**Background**
Chip packagers thin 300 mm wafers from the back before dicing. Moving wafers by hand between separate machines breaks them. We need a fully automatic wafer grinder that works from cassette to cassette, dry in and dry out, with one operator loading it. We expect to sell 30 a year. It is a premium product: accuracy and uptime count for more than price.

**Goals**
- Grind taped wafers (SEMI M1, 775 µm) down to 60 µm, varying by no more than 4 µm across a wafer.
- Finish 20 wafers an hour.
- Let one technician change a wheel without lifting gear.
- Survive a loss of compressed air at full speed without damage.

**Constraints**
- Wheels: 250 mm diamond cups, one coarse and one fine, bore 190, six M6 on 214. They run at up to 4,000 rpm and press with up to 300 N.
- Cassettes: two, 326 x 220 x 304 high, 25 slots at a pitch of 10. They stand 900 to 1,100 mm above the floor.
- Space with doors shut, including all that sticks out: 1.65 m wide, 3.3 m long, 2.6 m high.
- Dry mass: 4,000 kg at most.
- Site: clean room at 20 to 25 °C; 400 V three-phase fused at 40 A; air at 0.54 MPa; pure water at 0.3 MPa, up to 20 L/min. Vacuum and cooling units may stand apart.
- Safety: SEMI S2. The wheels stop within 5 s of an emergency stop, and nobody can reach them while they turn. Leaking water is held inside the machine and shuts off its own supply.

We are a machine-tool builder with machining, grinding, sheet-metal, welding, painting and assembly shops. Outside suppliers cover castings, forgings, mouldings, technical ceramics, heat treatment, plating, electronics and standard components.

**Design reasoning**

**What the wafer and wheel demand**

1. **Time.** Twenty wafers an hour leave 180 s each. Of the 715 µm to remove, I assume 665 µm of coarse grinding at 5 µm/s (133 s) and 50 µm of fine grinding at 0.5 µm/s (100 s), after which the feed stands still for 20 s. One spindle would need 253 s, so the two cuts must run at once.

2. **Force.** With a third of the 300 N acting along the rim, torque is 100 N x 0.125 m = 12.5 N m. At 4,000 rpm that is 5.2 kW, so each spindle gets 5.5 kW. The third is assumed, so the 5% in hand must be proved by measuring the power under load.

**Fitting the machine into a narrow bay**

3. **Handler in front, grinder behind.** The base's body is 1,150 wide and the handling deck 883 deep. Side by side they need at least 2,033 mm, against 1,650 allowed. In line they fit, with the electrical cabinet at the rear.

4. **Three chucks on one turning table.** One loads while two grind, and a wafer keeps its chuck from coarse to fine. Two separate grinders would need a transfer in between, and each new clamping adds error. At radius 220 the chuck centres lie 381 apart, which leaves 41 between platters of 340. The table is 800 across. It turns 120° twice, then returns 240°.

**Keeping the grinding force in iron**

5. **Base and columns.** Table and columns stand on one ribbed base of GJL-300 iron, its body 1,150 x 1,190 x 555, so the force passes through no weldment. A welded plinth carries the base on six levelling wedges. The covers have their own frame, which keeps door knocks out of the columns.

6. **Spindles on air.** Rolling bearings wear, and their run-out prints on the wafer. Bronze air bearings have gaps of 15 µm at the journals and 12 µm at each thrust face. The 200 mm collar offers about 24,200 mm² a side, so 300 N adds only 0.012 MPa. A belt drive loses: 12.5 N m on a pulley of radius 50 pulls 250 N sideways, or 3.1 µm at a journal of an estimated 80 N/µm. The motor is therefore built in and water-cooled.

7. **Feed.** A 32 x 5 ball screw moves each slide 120 mm on two size 35 rails. The slide weighs an estimated 1,900 N, which needs 1,900 x 0.005 / 2π = 1.5 N m; the motor brake holds 3.8. At the bottom the wheel face could pass 4.5 below the chuck face, which is the allowance for wear.

8. **Tilt.** Each spindle hangs on three threaded spacers of pitch 0.5. One degree of turn tilts the wheel by about 1.3 µm over the wafer's radius, fine enough to correct its profile.

9. **Chucks and table lock.** A porous alumina disc of 296 in an alumina cup supports the whole wafer, and is ground in place. A spring-applied caliper holds the table: 2 x 0.35 x 2,500 N x 0.186 m = 325 N m. Two wheels at the outer edge of their wafers turn it with 2 x 100 N x 0.37 m = 74 N m.

**Handling a wafer of 60 µm**

10. **Robot and arms.** A jointed robot with a blade 3 thick enters the 10 mm slots. Its lift of 300 covers the 240 between first and last slot. A blade can't get under a wafer on a chuck, so two swinging arms lift from above with porous pads of 280. Suction grooves in the blade are 2 wide: 0.08 MPa x 2² / (2 x 0.06²) = 44 MPa in the wafer. Breaking tests on ground wafers must show what they bear.

11. **Dry out.** The ground wafer is drawn over a wet brush, then rinsed and spun at up to 3,000 rpm. It overhangs its chuck of 120 by 90 all round; whether it spins safely and leaves dry is to be tested.

**Water, air and people**

12. **Water.** A stainless chamber surrounds the table, and partitions keep coarse grit from the fine wheel. A tray of 22 litres under the base holds about a minute of full flow. Its sensor shuts the inlet valve.

13. **Loss of air.** A 20 L receiver falling by 0.25 MPa gives 50 L. Two spindles use an estimated 76 L/min, so they float for 39 s.

14. **Access.** Spring-locked guards on the side doors open only when monitors find both spindles at rest. Behind the rear side doors, a hatch with two screws uncovers each wheel. During a wheel change, hands are under a slide of 1,900 N on a single brake, so a prop must hold it up. Where it stands, and how it is set before the hatch comes off, has to be worked out.

**Making 30 a year**

- Base, columns, spindle holders and table: iron cast from foam patterns, which spares permanent pattern equipment; stress-relieved, then milled or turned. On the columns, pads stand proud under the rails, so that little is machined.
- Slide and bearing plates: C45 flat stock, milled, ground and nickel-plated.
- Spindle shaft: 17-4PH, hardened and ground in one holding. Housings are 304; bushes are CuSn12, honed and lapped.
- Handler: mostly aluminium 6061, milled or turned and anodised.
- Chuck cups, porous discs and blade: alumina, pressed, fired and ground.
- Bowl, shield and splash cover: turned PVC, as 30 sets don't repay a mould.
- Chamber: 304 sheet. Covers: 1.9 mm DC01. Both are laser-cut and folded, so no press tools are needed.
- Plinth and cover frame: box section, sawn, drilled and welded.
- Bought: motors, drives, rails, screws, bearings, belts, cylinders, rotary unions, gauges, valves, wheels, filter unit, locks and control gear.

**Order of assembly**

1. Weld the plinth and set it on its wedges.
2. Fit pan, table bearing, table, chucks and index drive to the base; then gauges and hood.
3. Build each column with slide, screw, spindle and wheel, and bolt it on.
4. Lower the base onto the plinth; add the air receiver and leak sensor.
5. Build deck, stations and robot as a unit and fit it; then brush, transfer arms and the hood's hatches.
6. Add cover frame, trays, the pre-wired cabinet, load door and front.
7. Lay cables and hoses while the sides are open.
8. Fit console, doors, panels and roofs.
9. Test earthing and interlocks, grind the chucks in place and set the tilt.

**Check against the brief**

- 60 µm, within 4 µm: to be tested.
- 20 wafers an hour: to be tested; 133 s of coarse grinding leaves 47 s for turning and approach.
- Wheel change: missed until a prop holds the slide; the wheel weighs about 1.2 kg and is reached through door and hatch.
- Loss of air: 39 s of float by estimate; to be tested.
- Wheels: the mount is met, with pilot 190 and six M6 on 214; running at 4,000 rpm under 300 N is to be tested.
- Cassettes: two nests fit them, but storing ground wafers is missed. At 60 µm they sag by more than the pitch of 10 between shelves 256 apart: as a strip, 5 x 0.000023 N/mm³ x 256⁴ / (32 x 130,000 N/mm² x 0.06²) = 33 mm. Each pair of shelves must be joined at the back by a middle tongue, which the blade's fork straddles; the shape of tongue and fork has to be worked out.
- Cassette height: met, 1,000 mm against 900 to 1,100.
- Space: met, against 1,650 x 3,300 x 2,600. Width is 1,464 over handwheel and main switch, length about 3,020 over the scanner's cord and the rear latches, height 2,284 over the light tower.
- Mass: to be tested; I estimate 3,600 kg.
- Supply: 17 kVA / (1.73 x 400 V) = 24.6 A at work; the peak is to be tested.
- Running in the clean room on the site's water and air: to be tested.
- Stop within 5 s: of 15 kJ, 11.2 go at 5.5 kW and, below 2,020 rpm, 3.8 at a mean of 2.75 kW, as the motor gives 26 N m; that takes 3.4 s; to be tested.
- Guarding: locks and standstill monitors are provided; SEMI S2 assessment is to be done.
- Leaks: missed in part. Tray and shut-off deal with leaks above the tray, but the water and drain lines from the rear run below it, where a leak reaches the floor. A second tray must hang under these lines, with gutters where the wedges stand in its way and a sensor that shuts the same valve and stops the cooling unit's pump; it must come off to reach the hose clips. The service floor in front has air openings near the coolant couplings; a kerb 15 high keeps a trickle out of them but not a spray, so a splash guard must cover the couplings.

**Weak spots**

- The spindle tilts in its bearings. I estimate 85 N/µm at the wheel's rim, so 300 N moves it 3.5 µm. Fine grinding must end at low force, so the feed stands still for 20 s before the wheel lifts; the coarse cut takes 33 s longer anyway. Whether the force left by then keeps the wafer within 4 µm stays open until grinding trials; if it doesn't, the journals must be made stiffer.
- Some fixed cable bends are tighter than usual, some spans of more than 150 have no tie, and the stiff supply cores stand free near their terminals. Before release, the bends must be opened to the cable makers' limits and the long spans tied. Cores at 400 V could chafe or work loose, with a risk of shock and fire: they must be tied beside their terminals and bent no tighter than their maker allows.
- Four small plugs inside the robot's links must be set with tweezers.

I have yet to put the prop, the second tray, the splash guard, the tied cables and cores and the new shelves and blade into the model below, and won't release it without all of them.

design.py (build123d, millimetres) builds the pieces and their assembly, and ends with product, the parts list, where each made piece names the folder of its shop programs. Its other words: bodies: what moves as one, the first standing still; joins: how the copies of a body hold; joints: a tree, each at 0 in the pose drawn; stops: copies that meet at the end of a range; loops: pins that close a linkage; couples: gears, screws, belts and cables; springs: their two ends; cables: drawn only; order: each copy with the way it comes from, and how far; show: about six seconds of the product at work; slings: cloth or cord fast to two bodies; yearly: how many are made in a year; spec: the ratings, loads, sizes and flows of such a product; drives: what moves each axis; tools: tool points with their payload; harnesses: wires and cables with their ends, holds and runs, cut to length. Part 1 of 12:

FILE: design.py
"""Fully automatic wafer grinder: two air spindles over three chucks, cassette to cassette, tooled for 300 mm wafers."""
import math
from collections import Counter, namedtuple

from build123d import *


# ============================================================ main sizes
HALF, LENGTH, HEIGHT = 685, 2780, 2000  # the front face is y = 0
PLINTH_TOP, WAIST, FASCIA = 200, 823, 1922  # heights of the side seams
FRONT_DEPTH, FRONT_FOOT = 80, 100
SHEET, SKIN, DOOR_DEPTH, GAP = 1.9, 22, 19, 3  # cover sheet, depth of fixed skins and of doors, door gap
TUBE, TUBE_WALL = 38.1, 3  # cover frame
POST_X = HALF - SKIN - TUBE / 2
INSIDE = POST_X - TUBE / 2
LEAF, POST_SEAMS = 436, (1107, 1254)  # door leaf pitch; seams either side of the middle post
CABINET_Y = POST_SEAMS[1] + 2 * LEAF
PIVOT_U, PIVOT_DEEP = 9.5, 6  # a concealed hinge's pin, from the seam and from the face
POSTS_Y = (FRONT_DEPTH + TUBE / 2, POST_SEAMS[0] - PIVOT_U + TUBE / 2, POST_SEAMS[1] + PIVOT_U - TUBE / 2, CABINET_Y - TUBE / 2)

WAFER_D, WAFER_T = 300, 0.775  # SEMI M1
DECK_Z, DECK_T = 780, 20  # top of base and deck: the heights of the works count from here
WORK_Z = 220  # chuck faces and cassette seats
TABLE_Y, TABLE_D, CHUCK_R = 1450, 800, 220
CHUCK_ANGLES = (270, 30, 150)  # loading, coarse and fine position
WHEEL_D, WHEEL_RIM, FEED = 250, 4, 60  # the wheels stand at the middle of a stroke of 2 x FEED
ROBOT_Y, LINK, HAND = 660, 180, 270
CASSETTE_X, CASSETTE_Y = 200, 265
STATION_X, STATION_Y = 425, 900  # centring station on the left, spinner on the right
SWING, PARKED = 60, 24  # transfer arms, from station to chuck; the unloader waits this far from the chuck

# ============================================================ features
ADD, CUT = Mode.ADD, Mode.SUBTRACT
RIGHT, LEFT, BACK, FRONT, UP, DOWN = (1, 0, 0), (-1, 0, 0), (0, 1, 0), (0, -1, 0), (0, 0, 1), (0, 0, -1)
HERE, BOTH = Location(), (-1, 1)
G_EIGHTH, G_QUARTER, G_HALF = 9.73, 13.16, 20.96  # pipe threads, ISO 228
PITCH = {3: 0.5, 4: 0.7, 5: 0.8, 6: 1, 8: 1.25, 10: 1.5, 12: 1.75, 16: 2, 20: 2.5, 24: 3, G_EIGHTH: 0.907, G_QUARTER: 1.337, G_HALF: 1.814}
CLEAR = {3: 3.4, 4: 4.5, 5: 5.5, 6: 6.6, 8: 9, 10: 11, 12: 13.5, 16: 17.5}
HEAD = {3: 5.5, 4: 7, 5: 8.5, 6: 10, 8: 13, 10: 16, 12: 18, 16: 24}
SOCKET = {3: 2.5, 4: 3, 5: 4, 6: 5, 8: 6, 10: 8, 12: 10, 16: 14}
SMALL_CORD, SMALL_GROOVE = 1.5, 1.15  # small O-rings and the depth of their grooves
Screws = namedtuple("Screws", "kind d length seats")


def frame(origin, z=UP, x=None):
    """A place at origin whose z and x point these ways."""
    return Location(Plane(origin, x_dir=x or (BACK if abs(z[0]) > 0.5 else RIGHT), z_dir=z))


def places(at):
    """One place or point, or a list of them, as a list of places."""
    return [p if isinstance(p, Location) else Location(p) for p in (at if isinstance(at, list) else [at])]


def each(outer, inner):
    return [a * b for a in places(outer) for b in places(inner)]


def seen_from(origin, at=HERE):
    return each(origin.inverse(), at)


def pm(size, middle=0):
    return (middle - size, middle + size)


def polar(r, angle, z=0):
    return (r * math.cos(math.radians(angle)), r * math.sin(math.radians(angle)), z)


def ring(d, count, z=0, start=0):
    return [polar(d / 2, start + 360 * k / count, z) for k in range(count)]


def grid(xs, ys, zs=0):
    xs, ys, zs = (v if isinstance(v, (tuple, list, range)) else [v] for v in (xs, ys, zs))
    return [(x, y, z) for x in xs for y in ys for z in zs]


def row(count, pitch, middle=0):
    return [middle + (k - (count - 1) / 2) * pitch for k in range(count)]


def outline(points):
    """A face through corners (u, v) or (u, v, radius)."""
    corners, edges = [], []
    for before, corner, after in zip(points[-1:] + points[:-1], points, points[1:] + points[:1]):
        at, r = Vector(corner[:2]), corner[2] if len(corner) > 2 else 0
        a, b = (Vector(before[:2]) - at).normalized(), (Vector(after[:2]) - at).normalized()
        half = math.radians(a.get_angle(b)) / 2
        corners.append([at + a * (r / math.tan(half)), at + (a + b).normalized() * (r / math.sin(half) - r), at + b * (r / math.tan(half))] if r else [at])
    for corner, after in zip(corners, corners[1:] + corners[:1]):
        if len(corner) == 3:
            edges.append(Edge.make_three_point_arc(*corner))
        if (after[0] - corner[-1]).length > 1e-6:
            edges.append(Edge.make_line(corner[-1], after[0]))
    return Face(Wire(edges))


def prism(points, span, axis="z", at=HERE, mode=ADD):
    """Extrudes an outline over span: points are (x, y) along z, (y, z) along x, (x, z) along y."""
    plane, way = {"z": (Plane.XY, 1), "x": (Plane.YZ, 1), "y": (Plane.XZ, -1)}[axis]
    for place in places(at):
        start = Plane(place * plane.offset(way * span[0]).location)
        with BuildSketch(start) as section:
            add(outline(points))
        extrude(section.sketch, amount=way * (span[1] - span[0]), dir=start.z_dir, mode=mode)


def block(x, y, z, r=0, axis="z", at=HERE, mode=ADD):
    """A box between these limits; its edges along axis are rounded with r."""
    if r:
        u, v, span = {"z": (x, y, z), "x": (y, z, x), "y": (x, z, y)}[axis]
        prism([(u[0], v[0], r), (u[1], v[0], r), (u[1], v[1], r), (u[0], v[1], r)], span, axis, at, mode)
    else:
        with Locations(*each(at, (sum(x) / 2, sum(y) / 2, sum(z) / 2))):
            Box(*(abs(b - a) for a, b in (x, y, z)), mode=mode)


def pocket(x, y, z, r=0, axis="z", at=HERE):
    block(x, y, z, r, axis, at, CUT)


def cored(x, y, z, r):
    """A room in a casting, with all its corners rounded."""
    room = Solid.make_box(*(b - a for a, b in (x, y, z)), Plane((x[0], y[0], z[0])))
    add(room.fillet(r, room.edges()), mode=CUT)


def disc(d, z0, z1, at=HERE, mode=ADD):
    with Locations(*each(at, (0, 0, (z0 + z1) / 2))):
        Cylinder(d / 2, abs(z1 - z0), mode=mode)


def bore(d, z0, z1, at=HERE):
    disc(d, z0, z1, at, CUT)


def hexagon(flats, z0, z1, at=HERE, mode=ADD):
    prism([p[:2] for p in ring(flats / math.cos(math.pi / 6), 6)], (z0, z1), at=at, mode=mode)


def turned(points, at=HERE, mode=ADD):
    """Revolves corners (diameter, z) or (diameter, z, radius) about z."""
    for place in places(at):
        with BuildSketch(Plane(place * Plane.XZ.location)) as section:
            add(outline([(p[0] / 2, *p[1:]) for p in points]))
        revolve(section.sketch, Axis.Z.located(place), mode=mode)


def sleeve(outer, inner, z0, z1, at=HERE, mode=ADD):
    turned([(inner, z0), (outer, z0), (outer, z1), (inner, z1)], at, mode)


def folded(line, span, axis="z", t=SHEET, r=SHEET):
    """Sheet whose middle follows line, bent with the inside radius r, drawn over span."""
    at = [Vector(p) for p in line]
    across = [Vector(a.Y - b.Y, b.X - a.X).normalized() for a, b in zip(at, at[1:])]
    faces = {-1: [], 1: []}
    for p, a, b in zip(at, across[:1] + across, across + across[-1:]):
        for side in BOTH:
            q, turn = p + (a + b) * (side * t / 2 / (1 + a.dot(b))), a.cross(b).Z * side
            faces[side].append((q.X, q.Y, 0 if abs(turn) < 1e-6 else r if turn > 0 else r + t))
    prism(faces[-1] + faces[1][::-1], span, axis)


def tray(x, y, depth):
    """A cover with its face on z = 0 and four flanges folded back, which nearly meet at the corners."""
    def less(span, by):
        return (span[0] + by, span[1] - by)
    for across, along, axis in ((x, y, "y"), (y, x, "x")):
        a, b = less(across, SHEET / 2)
        folded([(a, -depth), (a, -SHEET / 2), (b, -SHEET / 2), (b, -depth)], less(along, 2 * SHEET), axis)
    ears = (-depth, -3 * SHEET)
    block(pm(SHEET / 2), less(y, SHEET + 0.2), ears, at=grid(less(x, SHEET / 2), 0))
    block(less(x, SHEET + 0.2), pm(SHEET / 2), ears, at=grid(0, less(y, SHEET / 2)))


def tube(span, axis, w=TUBE, h=TUBE, wall=TUBE_WALL):
    """Box section about an axis through the origin."""
    for inset, mode in ((0, ADD), (wall, CUT)):
        u, v, r = w / 2 - inset, h / 2 - inset, 1.5 * wall - inset
        prism([(-u, -v, r), (u, -v, r), (u, v, r), (-u, v, r)], span, axis, mode=mode)


def screws(d, length, points, way=UP, kind="Cap"):
    """A set of screws whose heads bear at these points and look this way."""
    return Screws(kind, d, length, [frame(p, way) for p in points])


def holes(joint, at=HERE, sunk=0):
    """Clearance holes for a set of screws, counterbored over the heads by sunk."""
    bore(CLEAR[joint.d], -joint.length, 0, each(at, joint.seats))
    if sunk:
        bore(HEAD[joint.d] + (1 if joint.d < 8 else 2), 0, sunk, each(at, joint.seats))


def taps(joint, at=HERE):
    """Tapped holes for a set of screws, four pitches deeper than their tips."""
    bore(joint.d, -joint.length - 4 * PITCH[joint.d], 0, each(at, joint.seats))


def thread(d, z0, z1, at=HERE, male=False, pitch=None):
    return [{"male": male, "d": d, "pitch": pitch or PITCH[d], "from": point(p, (0, 0, z0)), "to": point(p, (0, 0, z1))} for p in places(at)]


def tapped(threads):
    """The tapped holes of a bought unit."""
    for t in threads:
        way = Vector(t["to"]) - Vector(t["from"])
        bore(t["d"], 0, way.length, Location(Plane(tuple(t["from"]), z_dir=way)))


def point(place, p=(0, 0, 0)):
    return [round(v, 4) for v in (place * Location(p)).position]


def direction(place, way):
    return [round(v, 6) for v in (place * Location(way)).position - place.position]


# ============================================================ parts list and order of assembly
PIECES, PLACES, BODIES = {}, {}, {"frame": []}
JOINS, JOINTS, STOPS, LOOPS, COUPLES, SLINGS, SPRINGS, DRIVES, TOOLS = [], [], [], [], [], [], [], [], []

WHITE, GREY = ("steel DC01", "#e8e8ea paint"), ("steel DC01", "#414147 paint")
WHITE_STEEL, GREY_STEEL, BLACK_STEEL = (("mild steel S235", paint) for paint in (WHITE[1], GREY[1], "#0e0e0f paint"))
IRON, STEEL = ("cast iron GJL-300", "#55585e paint"), ("steel C45", "nickel")
STAINLESS, ALUMINIUM = ("stainless steel 304", "stainless steel"), ("aluminium 6061-T6", "anodised aluminium")
BRONZE, PVC = ("bronze CuSn12", "bronze"), ("PVC", "light grey plastic")


def made(name, stuff, **words):
    PIECES[name] = {"folder": name.lower().replace(" ", "_"), "material": stuff[0], "finish": stuff[1], **words}


def bought(name, sold_as, material, finish, grams, **words):
    PIECES[name] = {"bought": sold_as, "material": material, "finish": finish, "grams": grams, **words}


class Module:
    """A sub-assembly with its own origin. It notes each copy's place and body, and the steps in which they go together."""

    def __init__(self, name, at=HERE, body="frame"):
        self.name, self.at, self.body, self.steps = name, at, body, []

    def _copies(self, piece, at, body):
        names = []
        for place in each(self.at, at):
            PLACES.setdefault(piece, []).append(place)
            names.append(f"{piece}-{len(PLACES[piece])}")
        BODIES.setdefault(body or self.body, []).extend(names)
        return names

    def _step(self, names, way, travel):
        if isinstance(way, list):  # several moves, from its place outward
            how = {"path": [direction(self.at, move) for move in way]}
        else:
            how = {"in_place": way} if isinstance(way, str) else {"from": direction(self.at, way), "travel": travel}
        self.steps.append({"put": list(names), **(how if self.steps else {})})

    def put(self, piece, at=HERE, way=UP, travel=100, body=None, **joins):
        """Fits copies of a piece; weld=, press= and so on name the copies that they are joined to."""
        names = self._copies(piece, at, body)
        self._step(names, way, travel)
        for how, others in joins.items():
            JOINS.extend([name, other, how] for name in names for other in ([others] if isinstance(others, str) else others))
        return names if isinstance(at, list) else names[0]

    def unit(self, at, parts, way=UP, travel=100):
        """Fits a bought unit in one step: parts are (piece, body) or (piece, body, place in the unit)."""
        names = [name for piece, body, *inner in parts for name in self._copies(piece, each(at, inner[0] if inner else HERE), body)]
        self._step(names, way, travel)
        return names

    def screw(self, joint, at=HERE, body=None, then=(), singly=False):
        """Drives a set of screws at each place, with thread locker in all that moves; then lists the moves that lead from the holes into the open."""
        piece = f"{joint.kind} screw M{joint.d}x{joint.length}"
        PIECES[piece] = {"bought": {"Cap": "ISO4762", "Button": "ISO7380", "Set": "ISO4026"}[joint.kind] + f" M{joint.d}x{joint.length}"}
        if joint.d <= 12:  # A2-70, against the spray; those round the load window are blackened
            PIECES[piece] |= {"material": "stainless steel", "finish": "blackened steel" if joint is PANE_SCREWS else "stainless steel"}
        names, travel = [], joint.length + (8 if joint.kind == "Set" else 2)
        for place in places(at):
            seats = each(place, joint.seats)
            for some in [[seat] for seat in seats] if singly else [seats]:
                way = Vector(direction(some[0], UP))
                names += self.put(piece, some, [tuple(way * travel), *then] if then else tuple(way), travel, body)
        return names

    def take(self, other, way=UP, travel=300, **words):
        self.steps.append({"group": other.name, "steps": other.steps})
        self._step(["@" + other.name], way, travel)
        self.steps[-1] |= words

    def joint(self, name, kind, at=HERE, span=None, on=None, **words):
        """A joint along or about the z of the place at; it moves the body of the same name."""
        place = each(self.at, at)[0]
        JOINTS.append({"name": name, "type": kind, "on": on or self.body, "moves": name, "at": point(place), "axis": direction(place, UP), **({"range": list(span)} if span else {}), **words})


def stops(joint, span, low, high=None):
    STOPS.extend({"joint": joint, "at": at, "between": list(pair)} for at, pair in zip(span, (low, high or low)))


def drive(joint, by, rated, peak, speed, brake=False):
    DRIVES.append({"joint": joint, "by": list(by), "rated": round(rated, 2), "peak": round(peak, 2), "speed": speed, "brake": brake})


def copies(piece, shape):
    return [place * shape for place in PLACES[piece]]


# ============================================================ standard parts and units used in several modules
def make_cap_screw(d, length):
    with BuildPart() as p:
        turned([(0, -length), (d, -length), (d, 0), (HEAD[d], 0), (HEAD[d], d), (0, d)])
        hexagon(SOCKET[d], d / 2, d, mode=CUT)
    return p.part


def make_button_screw(d, length):
    with BuildPart() as p:
        turned([(0, -length), (d, -length), (d, 0), (1.9 * d, 0), (1.9 * d, 0.1 * d), (1.5 * d, 0.38 * d), (0.8 * d, 0.55 * d), (0, 0.55 * d)])
        hexagon(SOCKET[d - 1], 0.2 * d, d, mode=CUT)
    return p.part


def make_set_screw(d, length):
    with BuildPart() as p:
        disc(d, -length, 0)
        hexagon(d / 2, -d / 2, 0, mode=CUT)
    return p.part


# Servo motors: the flange's face is z = 0 and the shaft points up.
Servo = namedtuple("Servo", "square circle screw spigot shaft out key torque peak")
SERVO_750, SERVO_400 = Servo(80, 90, 6, 70, 19, 35, 6, 2.39, 7.2), Servo(60, 70, 5, 50, 14, 30, 5, 1.27, 3.8)
SERVO_FLANGE, SERVO_BOSS = 8, 4


def servo_screws(s, length=16):
    return screws(s.screw, length, ring(s.circle, 4, -SERVO_FLANGE, 45), DOWN)


def servo_case(name):
    s, length = SERVOS[name]
    half = s.square / 2
    with BuildPart() as p:
        block(pm(half), pm(half), (20 - length, 0), 5)
        block(pm(half - 2), pm(half - 2), (-length, 20 - length), 8)  # encoder cover
        bore(2 * CLEAR[s.screw] + 2, -length, -SERVO_FLANGE, ring(s.circle + 2, 4, 0, 45))
        disc(s.spigot, 0, 3)
        block(pm(12), (half - 3, half + SERVO_BOSS), pm(12, -length / 2))  # one socket for power, encoder and brake
        sockets(f"{name} servo case")
        holes(servo_screws(s))
        bore(s.shaft + 0.2, -71, 3)
    return p.part


def keyed_shaft(s, inside):
    with BuildPart() as p:
        disc(s.shaft, -inside, s.out)
        block(pm(s.key / 2), (0, s.shaft / 2 + 0.4 * s.key), (0.4 * s.out, 0.9 * s.out))
    return p.part


BRAKE_SERVO, CHUCK_SERVO, SMALL_SERVO = (f"keyed servo motor 230 V {size}" for size in ("750 W, 2.39 N m, 3000 rpm, frame 80, brake 3.8 N m", "750 W, 2.39 N m, 3000 rpm, frame 80", "400 W, 1.27 N m, 3000 rpm, frame 60"))
bought("Brake servo case", BRAKE_SERVO, "aluminium and steel", "black paint", 2645)
def make_brake_servo_case():
    return servo_case("Brake")


bought("Brake servo shaft", BRAKE_SERVO, "steel C45", "steel", 235)
def make_brake_servo_shaft():
    return keyed_shaft(SERVO_750, 70)


# Toothed belts: a pulley stands on its hub at z = 0; the belt runs from the origin toward +x.
HUB, RIM, PULLEY_H = 8, 1.5, 28


def tip_d(teeth, pitch):
    return teeth * pitch / math.pi - {5: 1.14, 8: 1.37}[pitch]


def pulley_blank(teeth, pitch, width, hub):
    tip, top = tip_d(teeth, pitch), HUB + RIM + width + 2
    with BuildSketch(Plane.XY.offset(HUB + RIM)) as face:
        Circle(tip / 2)
        with PolarLocations(tip / 2 - 0.13 * pitch, teeth):
            Circle(0.31 * pitch, mode=CUT)
    extrude(face.sketch, amount=width + 2)
    disc(tip + 5, 0, RIM, grid(0, 0, (HUB, top)))
    disc(hub, 0, HUB)


def pulley(teeth, hub, shaft, key=0, pitch=5, width=15, recess=0):
    with BuildPart() as p:
        pulley_blank(teeth, pitch, width, hub)
        bore(shaft, 0, 60)
        if recess:
            bore(recess, CIRCLIP_Z, 60)
        if key:
            pocket(pm(key / 2), (0, shaft / 2 + 0.45 * key), (0, 60))
        bore(4, 0, hub, frame((0, 0, HUB / 2), RIGHT))
    return p.part


def hub_thread(hub, shaft):
    return thread(4, hub / 2, shaft / 2, frame((0, 0, HUB / 2), RIGHT))


def hub_screw(shaft):
    return screws(4, 6, [(shaft / 2 + 6, 0, HUB / 2)], RIGHT, "Set")


# A pulley that hangs on its shaft has a key to DIN 6885 A and rests on a circlip to DIN 471; its set screw takes up the play. All are drawn as seen from the pulley.
Keyed = namedtuple("Keyed", "shaft wide high sunk span groove clip rim recess")
CHUCK_KEY, LIFT_KEY, CIRCLIP_Z = Keyed(30, 8, 7, 4, (1, 21), 28.6, 1.5, 3.5, 44), Keyed(10, 3, 3, 1.8, (3, 21), 9.6, 1, 1.8, 20), 24


def parallel_key(s):
    floor = s.shaft / 2 - s.sunk
    with BuildPart() as p:
        block(pm(s.wide / 2), (floor, floor + s.high), s.span, s.wide / 2, "y")
    return p.part


def key_seat(s, at):
    """The keyway and the circlip's groove in a shaft."""
    add(at * parallel_key(s), mode=CUT)
    sleeve(s.shaft + 1, s.groove, CIRCLIP_Z, CIRCLIP_Z + s.clip + 0.1, at, CUT)


def circlip(s):
    span, eyes = (CIRCLIP_Z, CIRCLIP_Z + s.clip), grid(s.groove / 2 + 0.75 * s.rim, pm(1.3 * s.rim))
    with BuildPart() as p:
        disc(s.groove + 2 * s.rim, *span)
        disc(1.7 * s.rim, *span, eyes)
        bore(s.groove, *span)
        bore(0.6 * s.rim, *span, eyes)
        pocket((0, s.shaft), pm(0.5 * s.rim), span)
    return p.part


def fit_keyed_pulley(m, name, at, body, **clip):
    m.put(f"{name} key", at, tuple(direction(at, BACK)), 10, body)
    wheel = m.put(f"{name} pulley", at, DOWN, body=body)
    m.put(f"{name} circlip", at, body=body, **clip)
    return wheel


def belt(teeth, centres, pitch=5, width=15):
    radii = [tip_d(n, pitch) / 2 for n in teeth]
    wrap = math.degrees(math.acos((radii[0] - radii[1]) / centres))
    with BuildPart() as p:
        with BuildSketch(Plane.XY.offset(HUB + RIM + 1)):
            for back, mode in ((0.35 * pitch, ADD), (0, CUT)):
                near = [Vector(polar(radii[0] + back, a)) for a in (wrap, 180, -wrap)]
                far = [Vector(polar(radii[1] + back, a)) + Vector(centres, 0) for a in (-wrap, 0, wrap)]
                with BuildLine():
                    ThreePointArc(*near)
                    Line(near[2], far[0])
                    ThreePointArc(*far)
                    Line(far[2], near[0])
                make_face(mode=mode)
            for side, a, b in zip((1, -1), near[::2], far[::-2]):  # teeth of the free runs
                along = (b - a).normalized()
                with Locations(*[Pos(a + along * k * pitch) * Rot(0, 0, side * wrap) for k in range(5, int((b - a).length / pitch) - 3)]):
                    with Locations((-0.1 * pitch, 0)):
                        Circle(0.3 * pitch)
        extrude(amount=width)
    return p.part


# Each belt's motor sits on a slotted plate. The plate's seat is z = 0, and the motor hangs under it.
MotorPlate = namedtuple("MotorPlate", "piece servo thick ear screw heading opening")
CHUCK_MOTOR_R = 200
CHUCK_BELT = Vector(polar(CHUCK_MOTOR_R, 60)) - Vector(CHUCK_R, 0)
CHUCK_BELT_ANGLE = math.degrees(math.atan2(CHUCK_BELT.Y, CHUCK_BELT.X))
LARGE_PLATE, SMALL_PLATE = MotorPlate("Large motor plate", SERVO_750, 6.35, 62, 8, CHUCK_BELT_ANGLE + 30, 54), MotorPlate("Small motor plate", SERVO_400, 4.76, 45, 6, 90, 58)
SLACKEN, TAKE_UP = 8, 3  # it slides so far in, to lift the belt over the flanges, and out, to tension it


def plate_screws(plate):
    return screws(plate.screw, 16, grid(pm(plate.ear), 0, -plate.thick), DOWN)


def motor_plate(plate):
    s, slot = plate.servo, CLEAR[plate.screw] / 2
    half, tip = s.square / 2 + 4, plate.ear + 2.5 * plate.screw - 2
    side = [(half, -half, 6), (half, -20, 3), (tip, -20, 5), (tip, 20, 5), (half, 20, 3), (half, half, 6)]
    with BuildPart() as p:
        prism(side + [(-x, y, r) for x, y, r in side[::-1]], (-plate.thick, 0))
        bore(s.spigot + 0.3, -plate.thick, 0)
        taps(servo_screws(s), (0, 0, -plate.thick))
        pocket((-SLACKEN - slot, TAKE_UP + slot), pm(slot), (-plate.thick, 0), slot, at=each(grid(pm(plate.ear), 0), Rot(0, 0, plate.heading)))
    return p.part


made("Large motor plate", ("mild steel S235", "zinc steel"))
def make_large_motor_plate():
    return motor_plate(LARGE_PLATE)


made("Small motor plate", ("mild steel S235", "zinc steel"))
def make_small_motor_plate():
    return motor_plate(SMALL_PLATE)


def motor_seat(plate, at):
    """The opening for a motor's pulley, and the tapped holes for its plate."""
    bore(plate.opening, 0, 10, at)
    taps(plate_screws(plate), at)


def fit_belt_motor(module, plate, at, servo, wheel, rotor, hub=HUB, turn=0):
    """Fits a motor, turned so far on its plate, with its pulley's hub so high over the seat."""
    s, m = plate.servo, Module(f"{rotor} on its plate", module.at * at, module.body)
    flange, level = (Pos(0, 0, z) * Rot(0, 0, turn) for z in (-plate.thick, hub))
    motor = m.unit(flange, [(f"{servo} case", None), (f"{servo} shaft", rotor)])
    m.put(plate.piece)
    m.screw(servo_screws(s, SERVO_FLANGE + int(plate.thick)), flange)
    small = m.put(wheel, level, body=rotor)
    m.screw(hub_screw(s.shaft), level, rotor)
    module.take(m, tuple(direction(at, DOWN)), 60)
    module.screw(plate_screws(plate), at)
    return motor, small


# Profile rails run along x and sit on z = 0.
Rail = namedtuple("Rail", "length wide high pitch count screw seat top width carriage steel holes deep")
RAIL_35, RAIL_20 = Rail(480, 34, 29, 80, 6, 8, 17, 55, 70, 112.4, 80, (50, 50), 12), Rail(500, 20, 17.5, 60, 8, 5, 9, 30, 44, 77.5, 50.5, (36, 32), 7.5)


def rail_screws(s):
    return screws(s.screw, 4 * s.screw - 2 if s.screw > 5 else 16, grid(row(s.count, s.pitch), 0, s.seat))


def carriage_screws(s, length, grip):
    return screws(s.screw, length, grid(pm(s.holes[0] / 2), pm(s.holes[1] / 2), s.top + grip))


def carriage_threads(s):
    return thread(s.screw, s.top, s.top - s.deep, grid(pm(s.holes[0] / 2), pm(s.holes[1] / 2)))


def rail_section(s, play=0):
    w, waist, h = s.wide / 2 + play, 0.365 * s.wide + play, s.high
    side = [(w, 0), (w, 0.45 * h), (waist, 0.58 * h), (waist, 0.68 * h), (w, 0.8 * h), (w, h + play)]
    return side + [(-y, z) for y, z in side[::-1]]


def rail(s):
    with BuildPart() as p:
        prism(rail_section(s), pm(s.length / 2), "x")
        holes(rail_screws(s), sunk=s.high)
    return p.part


def grease_nipple(at):
    """Cone head to DIN 71412."""
    hexagon(7, -1, 3, at)
    turned([(0, 3), (5, 3), (4.4, 5.5), (6.5, 7), (6.5, 8), (3, 10), (0, 10)], at)


GREASE_PIPE, GREASE_MOUTH = 4, 10


def grease_fitting(at):
    """Compression fitting for a grease pipe, as it comes on a carriage or a ball nut."""
    hexagon(8, -1, GREASE_MOUTH, at)
    bore(GREASE_PIPE, 2, GREASE_MOUTH, at)


def carriage_port(s):
    return frame((s.carriage / 2, 0, s.top - 12), RIGHT)


def nut_port(s):
    return frame((s.flange / 2, 0, s.thick / 2), RIGHT)


def carriage(s):
    with BuildPart() as p:
        block(pm(s.steel / 2), pm(s.width / 2), (0.15 * s.top, s.top))
        block(pm(s.carriage / 2), pm(s.width / 2 - 1), (0.15 * s.top, s.top - 1.5))  # end caps with wipers
        if s.screw > 5:
            grease_fitting(carriage_port(s))
        prism(rail_section(s, 0.05), pm(s.carriage), "x", mode=CUT)
        tapped(carriage_threads(s))
    return p.part


SMALL_RAIL = "profile rail and carriage 20, standard, 500 long, 17.8 kN"
bought("Small rail", SMALL_RAIL, "bearing steel", "ground steel", 1105)
def make_small_rail():
    return rail(RAIL_20)


bought("Small carriage", SMALL_RAIL, "bearing steel", "ground steel", 300, threads=carriage_threads(RAIL_20))
def make_small_carriage():
    return carriage(RAIL_20)


# Ball screws stand on their fixed support, whose flange lies on z = 0; the drive end points down.
Ballscrew = namedtuple("Ballscrew", "d lead length journal fine lock end end_length nut nut_length flange thick flats circle screw")
Support = namedtuple("Support", "square thick pilot length circle screw")


def nut_screws(s, length):
    return screws(s.screw, length, [polar(s.circle / 2, a, s.thick) for a in (-30, 30, 150, 210)])


def lock_thread(s, male):
    return thread(s.journal, -2 - s.lock, -2, male=male, pitch=s.fine)


def ball_screw(s, support):
    with BuildPart() as p:
        disc(s.d, support.length + 2, support.length + 2 + s.length)
        disc(s.journal, -2 - s.lock, support.length + 2)
        disc(s.end, -2 - s.lock - s.end_length, -2 - s.lock)
    return p.part


def ball_nut(s):
    with BuildPart() as p:
        disc(s.flange, 0, s.thick)
        block(pm(s.flange), pm(s.flats / 2), (0, s.thick), mode=Mode.INTERSECT)
        disc(s.nut, s.thick - s.nut_length, 0)
        if s.screw > 5:
            grease_fitting(nut_port(s))
        bore(s.d + 0.1, -s.nut_length, s.thick)
        holes(nut_screws(s, s.thick))
    return p.part


def support_housing(s, support):
    with BuildPart() as p:
        disc(support.circle + 2.3 * support.screw + 1, 0, support.thick)
        block(pm(support.square / 2), pm(support.square / 2), (0, support.thick), mode=Mode.INTERSECT)
        disc(support.pilot, support.thick, support.length)
        bore(CLEAR[support.screw], 0, support.thick, ring(support.circle, 4, 0, 45))
        bore(s.journal + 7.1, 0, support.length)
        bore(s.journal + 12.1, 3.95, support.length - 3.95)
    return p.part


def support_sleeve(s, support):
    with BuildPart() as p:
        disc(s.journal + 7, -2, support.length + 2)
        disc(s.journal + 12, 4, support.length - 4)  # inner rings of the bearing pair
        hexagon(s.journal + 8, -2 - s.lock, -2)  # lock nut
        bore(s.journal, -2 - s.lock, support.length + 2)
    return p.part


# Guided air cylinders, bore 20: the foot lies on z = 0, and the plate's face is stroke + GUIDED above it when drawn in.
GUIDED, AIR_PUSH, AIR_PULL = 53, 157, 118  # newtons at 0.5 MPa
GUIDED_FOOT, CYLINDER_PORT_Z = screws(5, 16, grid(pm(50), 0, 8)), 40


def guided_screws(stroke, grip, length):
    return screws(5, length, grid(pm(14), 0, stroke + GUIDED + grip))


def guided_threads(stroke):
    return thread(5, stroke + GUIDED, stroke + GUIDED - 10, grid(pm(14), 0))


def guided_cylinder(name, stroke, hangs=False, wet=False):
    sold_as = f"guided air cylinder 20 x {stroke}, two rods, two reed switches" + hangs * ", air cushions, spring-applied rod lock" + wet * ", water-resistant: FKM scrapers, switches IP67"
    bought(f"{name} cylinder", sold_as, "aluminium", "anodised aluminium", 300 + 5 * stroke + 120 * hangs)
    bought(f"{name} piston", sold_as, "stainless steel", "stainless steel", 180 + 2 * stroke, threads=guided_threads(stroke))


def guided_body(name, stroke, swivel=None, hangs=False):
    """Two tubes and the switches' lead enter a side, or a sealed elbow: swivel is that elbow's mouth, with x toward the body, and its reach."""
    tubes = [PORTS[f"{name} cylinder"][use].at for use in ("out", "in")]
    with BuildPart() as p:
        block(pm(41.5), pm(18), (0, stroke + 37), 3)
        block(pm(58), pm(14), (0, 8), 3)
        if hangs:
            block(pm(16), (17, 34), (stroke + 5, stroke + 37), 3, "y")  # the lock grips the rod when the air is gone
        if swivel:
            mouth, reach = swivel
            disc(20, -20, 0, mouth)
            disc(9, 0, reach + 3, mouth * frame((0, 0, -14), RIGHT))
            bore(2.5, -6, 0, tubes)
        else:
            push_in(tubes, 4)
        sockets(f"{name} cylinder")
        bore(20, 12, stroke + 22)
        bore(10.1, 12, stroke + 37)
        bore(12.1, 4, stroke + 37, grid(pm(27), 0))
        holes(GUIDED_FOOT)
    return p.part


def guided_piston(stroke):
    with BuildPart() as p:
        block(pm(40.5), pm(15), (stroke + GUIDED - 10, stroke + GUIDED), 3)
        disc(10, 12, stroke + GUIDED - 10)
        disc(19.9, 12, 22)
        disc(12, 6, stroke + GUIDED - 10, grid(pm(27), 0))
        tapped(guided_threads(stroke))
    return p.part


def fit_guided(module, name, joint, at, stroke, out=0, on=None, foot=GUIDED_FOOT, hangs=False):
    """Fits a guided cylinder that stands out by so much, with its joint, stops and drive."""
    pair = module.unit(at, [(f"{name} cylinder", on), (f"{name} piston", joint, (0, 0, out))], tuple(direction(at, UP)), 40)
    module.screw(foot, at, on)
    module.joint(joint, "slide", at, (-out, stroke - out), on)
    stops(joint, (-out, stroke - out), pair)
    drive(joint, pair, AIR_PULL, AIR_PUSH, 200, hangs)


# Pads and stone float: each hangs on shoulder screws from a yoke on its cylinder, against springs, and so lies flat on what it meets.
# The yoke's back is z = 0, and z points to the work. The heads of the yoke's screws end the float
YOKE_T, HANGER, FLOAT, OVERTRAVEL = 9, 20, 6, 3
FloatSpring = namedtuple("FloatSpring", "wire outer coils free fitted")
FLOAT_SPRING, YOKE_SCREWS = FloatSpring(0.7, 8, 6, 20, 16), screws(5, 16, grid(pm(14), 0, YOKE_T))


def yoke_holes(hangers, at=HERE):
    bore(5.3, 0, YOKE_T, each(at, hangers))
    bore(FLOAT_SPRING.outer + 1, HANGER - FLOAT_SPRING.fitted, YOKE_T, each(at, hangers))
    holes(YOKE_SCREWS, at)


bought("Hanger screw", f"shoulder screw 5 x {HANGER}, M4", "stainless steel", "stainless steel", 5, threads=thread(4, HANGER, HANGER + 7, male=True))
def make_hanger_screw():
    with BuildPart() as p:
        turned([(0, -4), (9, -4), (9, 0), (5, 0), (5, HANGER), (4, HANGER), (4, HANGER + 7), (0, HANGER + 7)])
        hexagon(SOCKET[3], -4, -1.5, mode=CUT)
    return p.part


made("Float spring", STAINLESS)  # 0.9 N a millimetre
def make_float_spring():
    with BuildPart() as p:
        sleeve(FLOAT_SPRING.outer, FLOAT_SPRING.outer - 2 * FLOAT_SPRING.wire, 0, FLOAT_SPRING.fitted)
    return p.part


def fit_floating(m, yoke, holder, at, hangers, carrier, joint, yoke_place=HERE):
    """Fits a yoke to its cylinder's plate, and hangs a holder from it."""
    way, seat = tuple(direction(at, UP)), at * Pos(0, 0, HANGER - FLOAT_SPRING.fitted)
    plate = m.put(yoke, at * yoke_place, way, body=carrier)
    heads = m.screw(YOKE_SCREWS, at, carrier)
    for copy, place in zip(m.put("Float spring", each(seat, hangers), way, body=carrier), each(m.at * seat, hangers)):
        SPRINGS.append({"copy": copy, "from": [carrier, point(place)], "to": [joint, point(place, (0, 0, FLOAT_SPRING.fitted))]})
    hung = m.put(holder, at * Pos(0, 0, HANGER), way, body=joint)
    pins = m.put("Hanger screw", each(at, hangers), tuple(direction(at, DOWN)), 30, joint)
    m.joint(joint, "slide", at * frame((0, 0, 0), DOWN), (0, FLOAT), carrier, holds_by="load")
    stops(joint, (0, FLOAT), (pins[0], plate), (hung, heads[0]))
    return hung


# Hollow-shaft servo actuators with strain wave gears: the flange lies on z = 0, the output's face is OUTPUT above it.
Actuator = namedtuple("Actuator", "size body length flange circle screw output holes torque peak grams")
ACTUATOR_14, ACTUATOR_11, ACTUATOR_8 = Actuator(14, 76, 60, 100, 89, 5, 60, 44, 6.8, 28, 1200), Actuator(11, 60, 42, 80, 71, 4, 46, 34, 4.2, 11, 620), Actuator(8, 50, 34, 68, 60, 3, 38, 28, 2, 4.8, 400)
OUTPUT, PILOT = 14, 2


def actuator_screws(s):
    return screws(s.screw, {3: 12, 4: 20, 5: 16}[s.screw], ring(s.circle, 4, 6, 45))


def output_screws(s, length):
    """Seen from the piece that lies on the output."""
    return screws(s.screw, length, ring(s.holes, 4, length - 7, 45))


def output_seat(s):
    """The recess that centres a piece on the output."""
    bore(s.output + 0.1, -PILOT, 0)


def output_threads(s):
    return thread(s.screw, OUTPUT, OUTPUT - 9, ring(s.holes, 4, 0, 45))


def actuator(name, s, extra=""):
    sold_as = f"hollow-shaft servo actuator size {s.size}, strain wave 100:1, 24 V, {s.peak} N m{extra}"
    bought(f"{name} actuator case", sold_as, "aluminium and steel", "black paint", 0.75 * s.grams)
    bought(f"{name} actuator output", sold_as, "steel", "steel", 0.25 * s.grams, threads=output_threads(s))


def actuator_case(s):
    with BuildPart() as p:
        disc(s.body, -s.length, 0)
        disc(s.flange, 0, 6)
        bore(s.output + 0.1, -6, 6)
        bore(s.output + 6.1, -8.05, -1.95)
        bore(s.size, -s.length, 0)
        holes(actuator_screws(s))
    return p.part


def actuator_output(s):
    with BuildPart() as p:
        disc(s.output, -2, OUTPUT)
        disc(s.output + 6, -8, -2)  # inner ring of its crossed roller bearing
        bore(s.size, -8, OUTPUT)
        tapped(output_threads(s))
    return p.part


def fit_actuator(module, name, s, joint, at, span, on=None):
    pair = module.unit(at, [(f"{name} actuator case", on), (f"{name} actuator output", joint[0], Rot(0, 0, joint[1]))])
    module.screw(actuator_screws(s), at, on)
    module.joint(joint[0], "hinge", at, span, on)
    drive(joint[0], pair, s.torque, s.peak, 240)


actuator("Large", ACTUATOR_14)
def make_large_actuator_case():
    return actuator_case(ACTUATOR_14)


def make_large_actuator_output():
    return actuator_output(ACTUATOR_14)


# Rotary unions hang on their rotors, under a plate at z = 0; the shaft ends UNION_GAP above that. A pilot centres the rotor and carries its O-ring.
# The body floats: a shoulder screw in the slot of its flange only keeps it from turning.
UNION, UNION_GAP = "rotary union M16 x 1.5 with pilot 18, bore 8, vacuum and water, 6000 rpm, side port 10", 16
UNION_PILOT, UNION_DEPTHS, UNION_SEAL_Z, UNION_DROP, UNION_FOOT = 18, (7, 22), UNION_GAP + 3, 10, -73
# The shaft's pulley has its hub upward: with the union screwed out, the endless belt passes through 6.5 between the shaft's end and the plate.
DRIVEN_PULLEY, BELT_LEVEL = frame((0, 0, UNION_GAP + PULLEY_H), DOWN), Pos(0, 0, UNION_GAP - HUB)
UNION_PIN, UNION_PORT = Pos(0, 28, -HANGER), frame((-19, 0, UNION_FOOT + 12), LEFT)


def union_socket(end):
    """The corners of a shaft's bore, from its passage down to its end: thread, pilot bore H7 and lead-in."""
    pilot, deep = (end + z for z in UNION_DEPTHS)
    return [(8, deep), (16, deep), (16, pilot), (UNION_PILOT, pilot), (UNION_PILOT, end + 1), (UNION_PILOT + 0.8, end)]


bought("Angle union body", UNION, "stainless steel", "stainless steel", 530)
def make_angle_union_body():
    foot = UNION_FOOT + UNION_DROP
    with BuildPart() as p:
        turned([(0, foot), (42, foot), (42, -6), (68, -6), (68, 0), (20.1, 0), (20.1, -9.95), (28.1, -9.95), (28.1, -40.05), (8, -40.05), (8, foot + 7), (0, foot + 7)], (0, 0, -UNION_DROP))
        push_in(UNION_PORT, 10)
        bore(7, -19, 0, UNION_PORT)
        pocket(pm(2.75), (-4.5, 12), (0, HANGER), 2.75, at=UNION_PIN)
    return p.part


bought("Angle union rotor", UNION, "stainless steel", "stainless steel", 205, threads=thread(16, UNION_GAP + UNION_DEPTHS[0], UNION_GAP + 16, male=True, pitch=1.5))
def make_angle_union_rotor():
    pilot, top = UNION_PILOT - 0.01, UNION_GAP + UNION_DEPTHS[0] - 0.5
    with BuildPart() as p:
        disc(28, -40, -10, (0, 0, -UNION_DROP))
        turned([(0, -30), (20, -30), (20, UNION_GAP - 4), (22, UNION_GAP - 4), (22, UNION_GAP), (pilot, UNION_GAP), (pilot, top), (16, top), (16, UNION_GAP + 16), (0, UNION_GAP + 16)])
        sleeve(UNION_PILOT, UNION_PILOT - 2 * SMALL_GROOVE, *pm(1, UNION_SEAL_Z), mode=CUT)
        bore(8, UNION_FOOT, UNION_GAP + 16)
        pocket(pm(1), pm(10), (1 - UNION_DROP, -1), at=grid(pm(9.5), 0))  # spanner flats
    return p.part


PIECES["Union seal"] = {"bought": f"ORING 15x{SMALL_CORD}", "material": "rubber FKM"}
def make_union_seal():
    return o_ring(UNION_PILOT - SMALL_GROOVE, SMALL_CORD)  # stretched into its groove


def fit_union(module, at, turns_with):
    m = Module(f"{turns_with} union", module.at * at, module.body)
    m.unit(HERE, [("Angle union body", None), ("Angle union rotor", turns_with)])
    m.put("Union seal", (0, 0, UNION_SEAL_Z), "opened", body=turns_with)
    module.take(m, DOWN, 45)
    module.put("Hanger screw", at * UNION_PIN, DOWN, 30)


# Push-in elbows: the hexagon seats on z = 0, and the tube leaves toward +x.
Elbow = namedtuple("Elbow", "tube port deep flats body axis reach bore")
ELBOW_10, ELBOW_6 = Elbow(10, G_QUARTER, 7, 16, 18, 16.5, 27, 7), Elbow(6, G_EIGHTH, 6, 13, 12.5, 13, 20, 4)
ELBOW_8 = Elbow(8, G_EIGHTH, 6, 14, 15, 14.5, 23, 6)


def elbow(s):
    arm = frame((0, 0, s.axis), RIGHT)
    with BuildPart() as p:
        disc(s.port, -s.deep, 0)
        hexagon(s.flats, 0, 5)
        disc(s.body - 3, 5, s.axis)
        turned([(0, -s.body / 2), (s.body, -s.body / 2, 1.4), (s.body, s.reach - 3), (s.tube + 2, s.reach - 3), (s.tube + 2, s.reach - 2), (s.tube + 4, s.reach - 2), (s.tube + 4, s.reach), (0, s.reach)], arm)
        bore(s.bore, -s.deep, s.axis)
        bore(s.tube, -s.bore / 2 - 0.5, s.reach, arm)
    return p.part


bought("Hose elbow", "push-in elbow R1/4 with thread sealant, 10 mm tube, swivelling, 10 bar", "brass", "nickel", 30, threads=thread(G_QUARTER, -ELBOW_10.deep, 0, male=True))
def make_hose_elbow():
    return elbow(ELBOW_10)


bought("Tube elbow", "push-in elbow G1/8, 6 mm tube, swivelling, 10 bar, PP", "PP", "white plastic", 5, threads=thread(G_EIGHTH, -ELBOW_6.deep, 0, male=True))
def make_tube_elbow():
    return elbow(ELBOW_6)


bought("Overflow elbow", "push-in elbow G1/8, 8 mm tube, bore 6, swivelling, PP", "PP", "white plastic", 7, threads=thread(G_EIGHTH, -ELBOW_8.deep, 0, male=True))
def make_overflow_elbow():
    return elbow(ELBOW_8)


TAIL, MAIN_HOSE = 30, 20  # length of a hose tail; outside of the hoses of 16


def hose_tail(at):
    """A barbed tail for a hose of 16, on the face z = 0."""
    turned([(12, 0), (16, 0), (16, TAIL - 8), (17.5, TAIL - 8), (15, TAIL), (12, TAIL)], at)


NIPPLE_TAIL = frame((0, 0, 0), DOWN)
bought("Hose nipple", "hose nipple G1/2 for a hose of 16, PP", "PP", "white plastic", 8, threads=thread(G_HALF, 0, 8, male=True))
def make_hose_nipple():
    with BuildPart() as p:
        disc(G_HALF, 0, 8)
        hexagon(24, -7, 0)
        bore(12, -7, 8)
        hose_tail(NIPPLE_TAIL)
    return p.part


def push_in(at, hose):
    """The push-in port of a bought unit, on its face z = 0."""
    hexagon(hose + 7, -1, 5, at)
    disc(hose + 4, 5, 9, at)
    bore(hose, 0, 9, at)


def o_ring(middle, cord):
    with BuildPart() as p:
        Torus(middle / 2, cord / 2)
    return p.part


bought("Wafer", "silicon wafer 300 mm, SEMI M1", "silicon", "#5b6270 chrome", 127, prop=True)
def make_wafer():
    with BuildPart() as p:
        disc(WAFER_D, 0, WAFER_T)
        prism([(0, WAFER_D / 2 - 1), (2, WAFER_D / 2 + 1), (-2, WAFER_D / 2 + 1)], (0, WAFER_T), mode=CUT)
    return p.part


# ============================================================ grinding spindle
# Origin: on the axis, in the wheel's working face. Bronze air bearings; a built-in, water-cooled motor of 5.5 kW.
# At 0.5 MPa the thrust bearing has 360 N a micron and each journal 80, which makes 85 at the wheel's rim; they use 38 L/min.
AIR_GAP, THRUST_GAP, SPINDLE_D, JOURNAL, BUSH_D, ROTOR_SEAT, STATOR_D = 0.015, 0.012, 180, 80, 110, 60, 140
COLLAR = (90, 110)  # thrust collar of the shaft
THRUST_FACES, THRUST_HEAD = (COLLAR[0] - THRUST_GAP, COLLAR[1] + THRUST_GAP), (122, 140)
THRUST_D, THRUST_CIRCLE, THRUST_BORE, COLLAR_VENTS = 240, 222, 96, ring(90, 4, 0, 45)
HOUSING, JACKET_TOP, SHAFT_TOP, CAP_TOP = (THRUST_HEAD[1], 330), 500, 545, 555
HOLDER, HOLDER_D = (150, 300), 268  # barrel of the spindle holder
BUSHES, BUSH_LIP = ((130, 215), (245, HOUSING[1])), 9
ROTOR_Z, BUSH_PLENUM = (360, 470), 26
BUSH_FIT = BUSH_D - 0.04  # the bushes slide in, so that their honed bores keep their size, and are bonded while a ground mandrel holds both in line
SPIGOT, COLLAR_D, NOSE, MOUNT_Z, BOLT_CIRCLE, TILT_CIRCLE, FLANGE_D = 15, 200, 70, 47, 160, 216, 252
TILT_THREAD, TILT_PITCH, TILT_HEAD, TILT_SPAN = 20, 0.5, 8, (10, 20)
TILT_SPACERS = ring(TILT_CIRCLE, 3, HOLDER[1], 30)
SLINGER_PILOT, SLINGER_CHANNEL, SLINGER_ANGLES = 80, (8, 5.5), (0, 60, 120)

WEEP_ROOM, STANDPIPE, SEALED_D, SHAFT_SEAL = (54, 524), (36, 536), 8, (14, 4)  # diameters, with the height of the floor, of the lip and of the seal
WEEPS = [Rot(0, 0, a) * frame((0, 0, WEEP_ROOM[1] + 4.2), RIGHT) for a in (-30, 0, 30)]
AIR_LINE = Rot(0, 0, -30)  # the bearing air runs down a gallery on this side, across lapped joints
GALLERY, OUTER_GALLERY = (AIR_LINE * Pos(d / 2, 0) for d in (BOLT_CIRCLE, THRUST_CIRCLE))
WHEEL_SCREWS = screws(6, 25, ring(214, 6, 12), DOWN)
NOSE_SCREWS = screws(8, 30, ring(46, 4, 34), DOWN)
SLINGER_SCREWS = screws(5, 16, ring(120, 3, 19, 30), DOWN)
THRUST_SCREWS = screws(8, 70, ring(THRUST_CIRCLE, 6, 69), DOWN)
THRUST_HEAD_SCREWS = screws(8, 30, ring(BOLT_CIRCLE, 6, THRUST_HEAD[0] + 9), DOWN)
TIE_SCREWS = screws(8, 200, ring(BOLT_CIRCLE, 4, JACKET_TOP + 18, 45))
TILT_SCREWS = screws(12, 50, ring(TILT_CIRCLE, 3, HOUSING[1], 30))
GUARD_SCREWS = screws(5, 12, ring(HOLDER_D - 12, 3, HOLDER[0] - SHEET, 30), DOWN)
THRUST_JETS, THRUST_FEED, THRUST_FOOT = 132, 78, 60  # circle of the jets on each side of the collar; heights of the lower ones' feed and of their plate
JET, JET_LENGTH, JET_FEED, PLENUM, FACE_JETS = 0.4, 2, 3, 7, 12  # each jet lies at the end of a wider drilling from a ring groove
AIR_PLUGS = Screws("Set", 6, 8, [AIR_LINE * frame((d / 2 - 0.5, 0, z), RIGHT) for d, z in ((THRUST_D, THRUST_FEED), *[(SPINDLE_D, sum(span) / 2) for span in BUSHES])])
MOTOR_VENTS = [frame((0, 0, HOUSING[1] + 5), way) for way in (FRONT, BACK)]  # they let out the upper bearing's air, and drain the motor room 7 below that bearing's mouth
BALANCE_HOLES, LOCK_HOLES = ([Rot(0, 0, a) * frame((WHEEL_D / 2, 0, 34), RIGHT) for a in angles] for angles in (range(15, 360, 30), (270, 90)))
BALANCE_SCREWS = Screws("Set", 6, 8, each(BALANCE_HOLES[::6], (0, 0, -1)))  # moved from hole to hole, they trim up to 280 g mm after a change of wheels
AT_LANCE, LANCE_SCREWS, LANCE_TOP, LANCE_TIP = Pos(0, 0, CAP_TOP), screws(5, 16, ring(66, 2, 6, 90)), 22, -36
AIR_PORT, AT_MOTOR_GLAND = AIR_LINE * frame((FLANGE_D / 2, 0, HOUSING[1] - 10), RIGHT, UP), Pos(-56, 0, JACKET_TOP + 18)
COOLING_PORTS = [Rot(0, 0, a) * frame((SPINDLE_D / 2, 0, z), RIGHT, UP) for a, z in ((200, 370), (20, 460))]  # in below, out above on the far side
STATOR_SEALS, STATOR_SEAL_D, STATOR_CORD = (354, 478), 134, 3


made("Spindle shaft", ("stainless steel 17-4PH", "ground steel"))
def make_spindle_shaft():
    journal, seat = JOURNAL - 2 * AIR_GAP, ROTOR_SEAT + 0.04
    with BuildPart() as p:
        turned([(0, MOUNT_Z), (NOSE - 2, MOUNT_Z), (NOSE - 0.02, MOUNT_Z + 1), (NOSE - 0.02, 56), (JOURNAL - 2, 56), (journal, 58), (journal, COLLAR[0]), (COLLAR_D, COLLAR[0]), (COLLAR_D, COLLAR[1]),
                (journal, COLLAR[1]), (journal, ROTOR_Z[0] - 2), (JOURNAL - 2, ROTOR_Z[0]), (seat, ROTOR_Z[0]), (seat, ROTOR_Z[1] + 2), (ROTOR_SEAT - 2, ROTOR_Z[1] + 5),
                (30, ROTOR_Z[1] + 5, 3), (30, SHAFT_TOP - 1), (28, SHAFT_TOP), (0, SHAFT_TOP)])
        bore(10, MOUNT_Z, SHAFT_TOP)  # grinding water
        bore(SHAFT_SEAL[0], SHAFT_TOP - SHAFT_SEAL[1] - 1, SHAFT_TOP)
        bore(4, *COLLAR, COLLAR_VENTS)  # the air from the upper face's inner edge and the lower journal leaves here, and purges the nose
        taps(NOSE_SCREWS)
    return p.part


def jets(at, depth):
    """Jets that open in the faces z = 0 of these places, fed from so deep behind."""
    bore(JET, -1, JET_LENGTH, at)
    turned([(0, JET_LENGTH - 0.9), (JET_FEED, JET_LENGTH), (JET_FEED, depth), (0, depth)], at, CUT)


def ring_groove(d, width, z0, z1):
    sleeve(d + width, d - width, z0, z1, mode=CUT)


def journal_feed(span):
    """A plenum round a bush, and two rows of six jets into its bore."""
    middle = sum(span) / 2
    sleeve(BUSH_D + 1, BUSH_D - 4, *pm(BUSH_PLENUM, middle), mode=CUT)
    jets(each([Rot(0, 0, a) for a in range(0, 360, 60)], [frame((JOURNAL / 2, 0, z), RIGHT) for z in pm(21, middle)]), (BUSH_D - JOURNAL) / 2)


def cross_feeds(depth):
    """Drillings from the gallery to the plenums, plugged with set screws in sealant."""
    bore(5, -depth, 0, AIR_PLUGS.seats)
    bore(AIR_PLUGS.d, -AIR_PLUGS.length - 7, 2, AIR_PLUGS.seats)


made("Thrust plate", BRONZE)
def make_thrust_plate():
    face = THRUST_FACES[0]
    with BuildPart() as p:
        turned([(JOURNAL + 0.3, THRUST_FOOT), (THRUST_CIRCLE - 15, THRUST_FOOT), (THRUST_CIRCLE - 15, THRUST_FOOT + 9), (THRUST_D - 2, THRUST_FOOT + 9), (THRUST_D, THRUST_FOOT + 10),
                (THRUST_D, face), (THRUST_BORE, face), (THRUST_BORE, COLLAR[0] - 2), (JOURNAL + 0.3, COLLAR[0] - 2)])
        ring_groove(THRUST_JETS, PLENUM + 4, THRUST_FOOT, THRUST_FOOT + 6)
        ring_groove(THRUST_JETS, PLENUM, THRUST_FOOT, THRUST_FEED + 3)
        jets([frame(at, DOWN) for at in ring(THRUST_JETS, FACE_JETS, face, 15)], 10)
        bore(6, THRUST_FEED - 4.5, COLLAR[0], OUTER_GALLERY)
        cross_feeds((THRUST_D - THRUST_JETS) / 2 - 2)
        holes(THRUST_SCREWS)
    return p.part


made("Plenum ring", BRONZE)  # bonded in, it seals both sides of the thrust plate's groove
def make_plenum_ring():
    with BuildPart() as p:
        sleeve(THRUST_JETS + PLENUM + 3.9, THRUST_JETS - PLENUM - 3.9, THRUST_FOOT, THRUST_FOOT + 6)
    return p.part


made("Thrust spacer", STAINLESS)
def make_thrust_spacer():
    with BuildPart() as p:
        sleeve(THRUST_D, COLLAR_D + 2, *THRUST_FACES)
        holes(THRUST_SCREWS)
        bore(6, THRUST_FEED, HOUSING[0], OUTER_GALLERY)
        bore(4, COLLAR_D / 2, THRUST_D, frame((0, 0, sum(COLLAR) / 2), FRONT))  # vent
    return p.part


made("Thrust head", STAINLESS)  # backs the upper thrust face, and carries spacer and plate
def make_thrust_head():
    foot, top = THRUST_HEAD
    with BuildPart() as p:
        turned([(BUSH_D + 0.2, foot + 1), (BUSH_D + 2.2, foot), (THRUST_D, foot), (THRUST_D, top - 1), (THRUST_D - 2, top), (BUSH_D + 0.2, top)])
        ring_groove(THRUST_JETS, PLENUM, foot, foot + 5)  # plenum of the upper thrust jets
        pocket(((THRUST_JETS - PLENUM + 1) / 2, (THRUST_CIRCLE + PLENUM) / 2), pm(PLENUM / 2), (foot, foot + 5), PLENUM / 2, at=AIR_LINE)
        bore(6, foot, top, GALLERY)
        holes(THRUST_HEAD_SCREWS, sunk=9)
        taps(THRUST_SCREWS)
    return p.part


made("Lower air bush", BRONZE)
def make_lower_air_bush():
    face, back = THRUST_FACES[1], THRUST_HEAD[0]
    with BuildPart() as p:
        turned([(JOURNAL, COLLAR[1] + 3), (JOURNAL + 2, COLLAR[1] + 2), (THRUST_BORE, COLLAR[1] + 2), (THRUST_BORE, face), (THRUST_D, face), (THRUST_D, back), (BUSH_FIT, back),
                (BUSH_FIT, BUSHES[0][1] - 3), (BUSH_D - 2, BUSHES[0][1]), (JOURNAL, BUSHES[0][1])])
        journal_feed(BUSHES[0])
        jets(ring(THRUST_JETS, FACE_JETS, face, 15), back - COLLAR[1])
        bore(6, COLLAR[1], back, OUTER_GALLERY)
        holes(THRUST_SCREWS)
    return p.part


made("Upper air bush", BRONZE)
def make_upper_air_bush():
    foot, seat = BUSHES[1]
    with BuildPart() as p:
        turned([(JOURNAL, foot + 2), (JOURNAL + 2, foot), (BUSH_D - 2, foot), (BUSH_FIT, foot + 3), (BUSH_FIT, seat), (BUSH_D + 10, seat), (BUSH_D + 10, seat + BUSH_LIP), (JOURNAL, seat + BUSH_LIP)])
        journal_feed(BUSHES[1])
    return p.part


made("Spindle housing", STAINLESS, threads=thread(TILT_THREAD, TILT_SPAN[0], TILT_SPAN[1] + 3, TILT_SPACERS, pitch=TILT_PITCH))
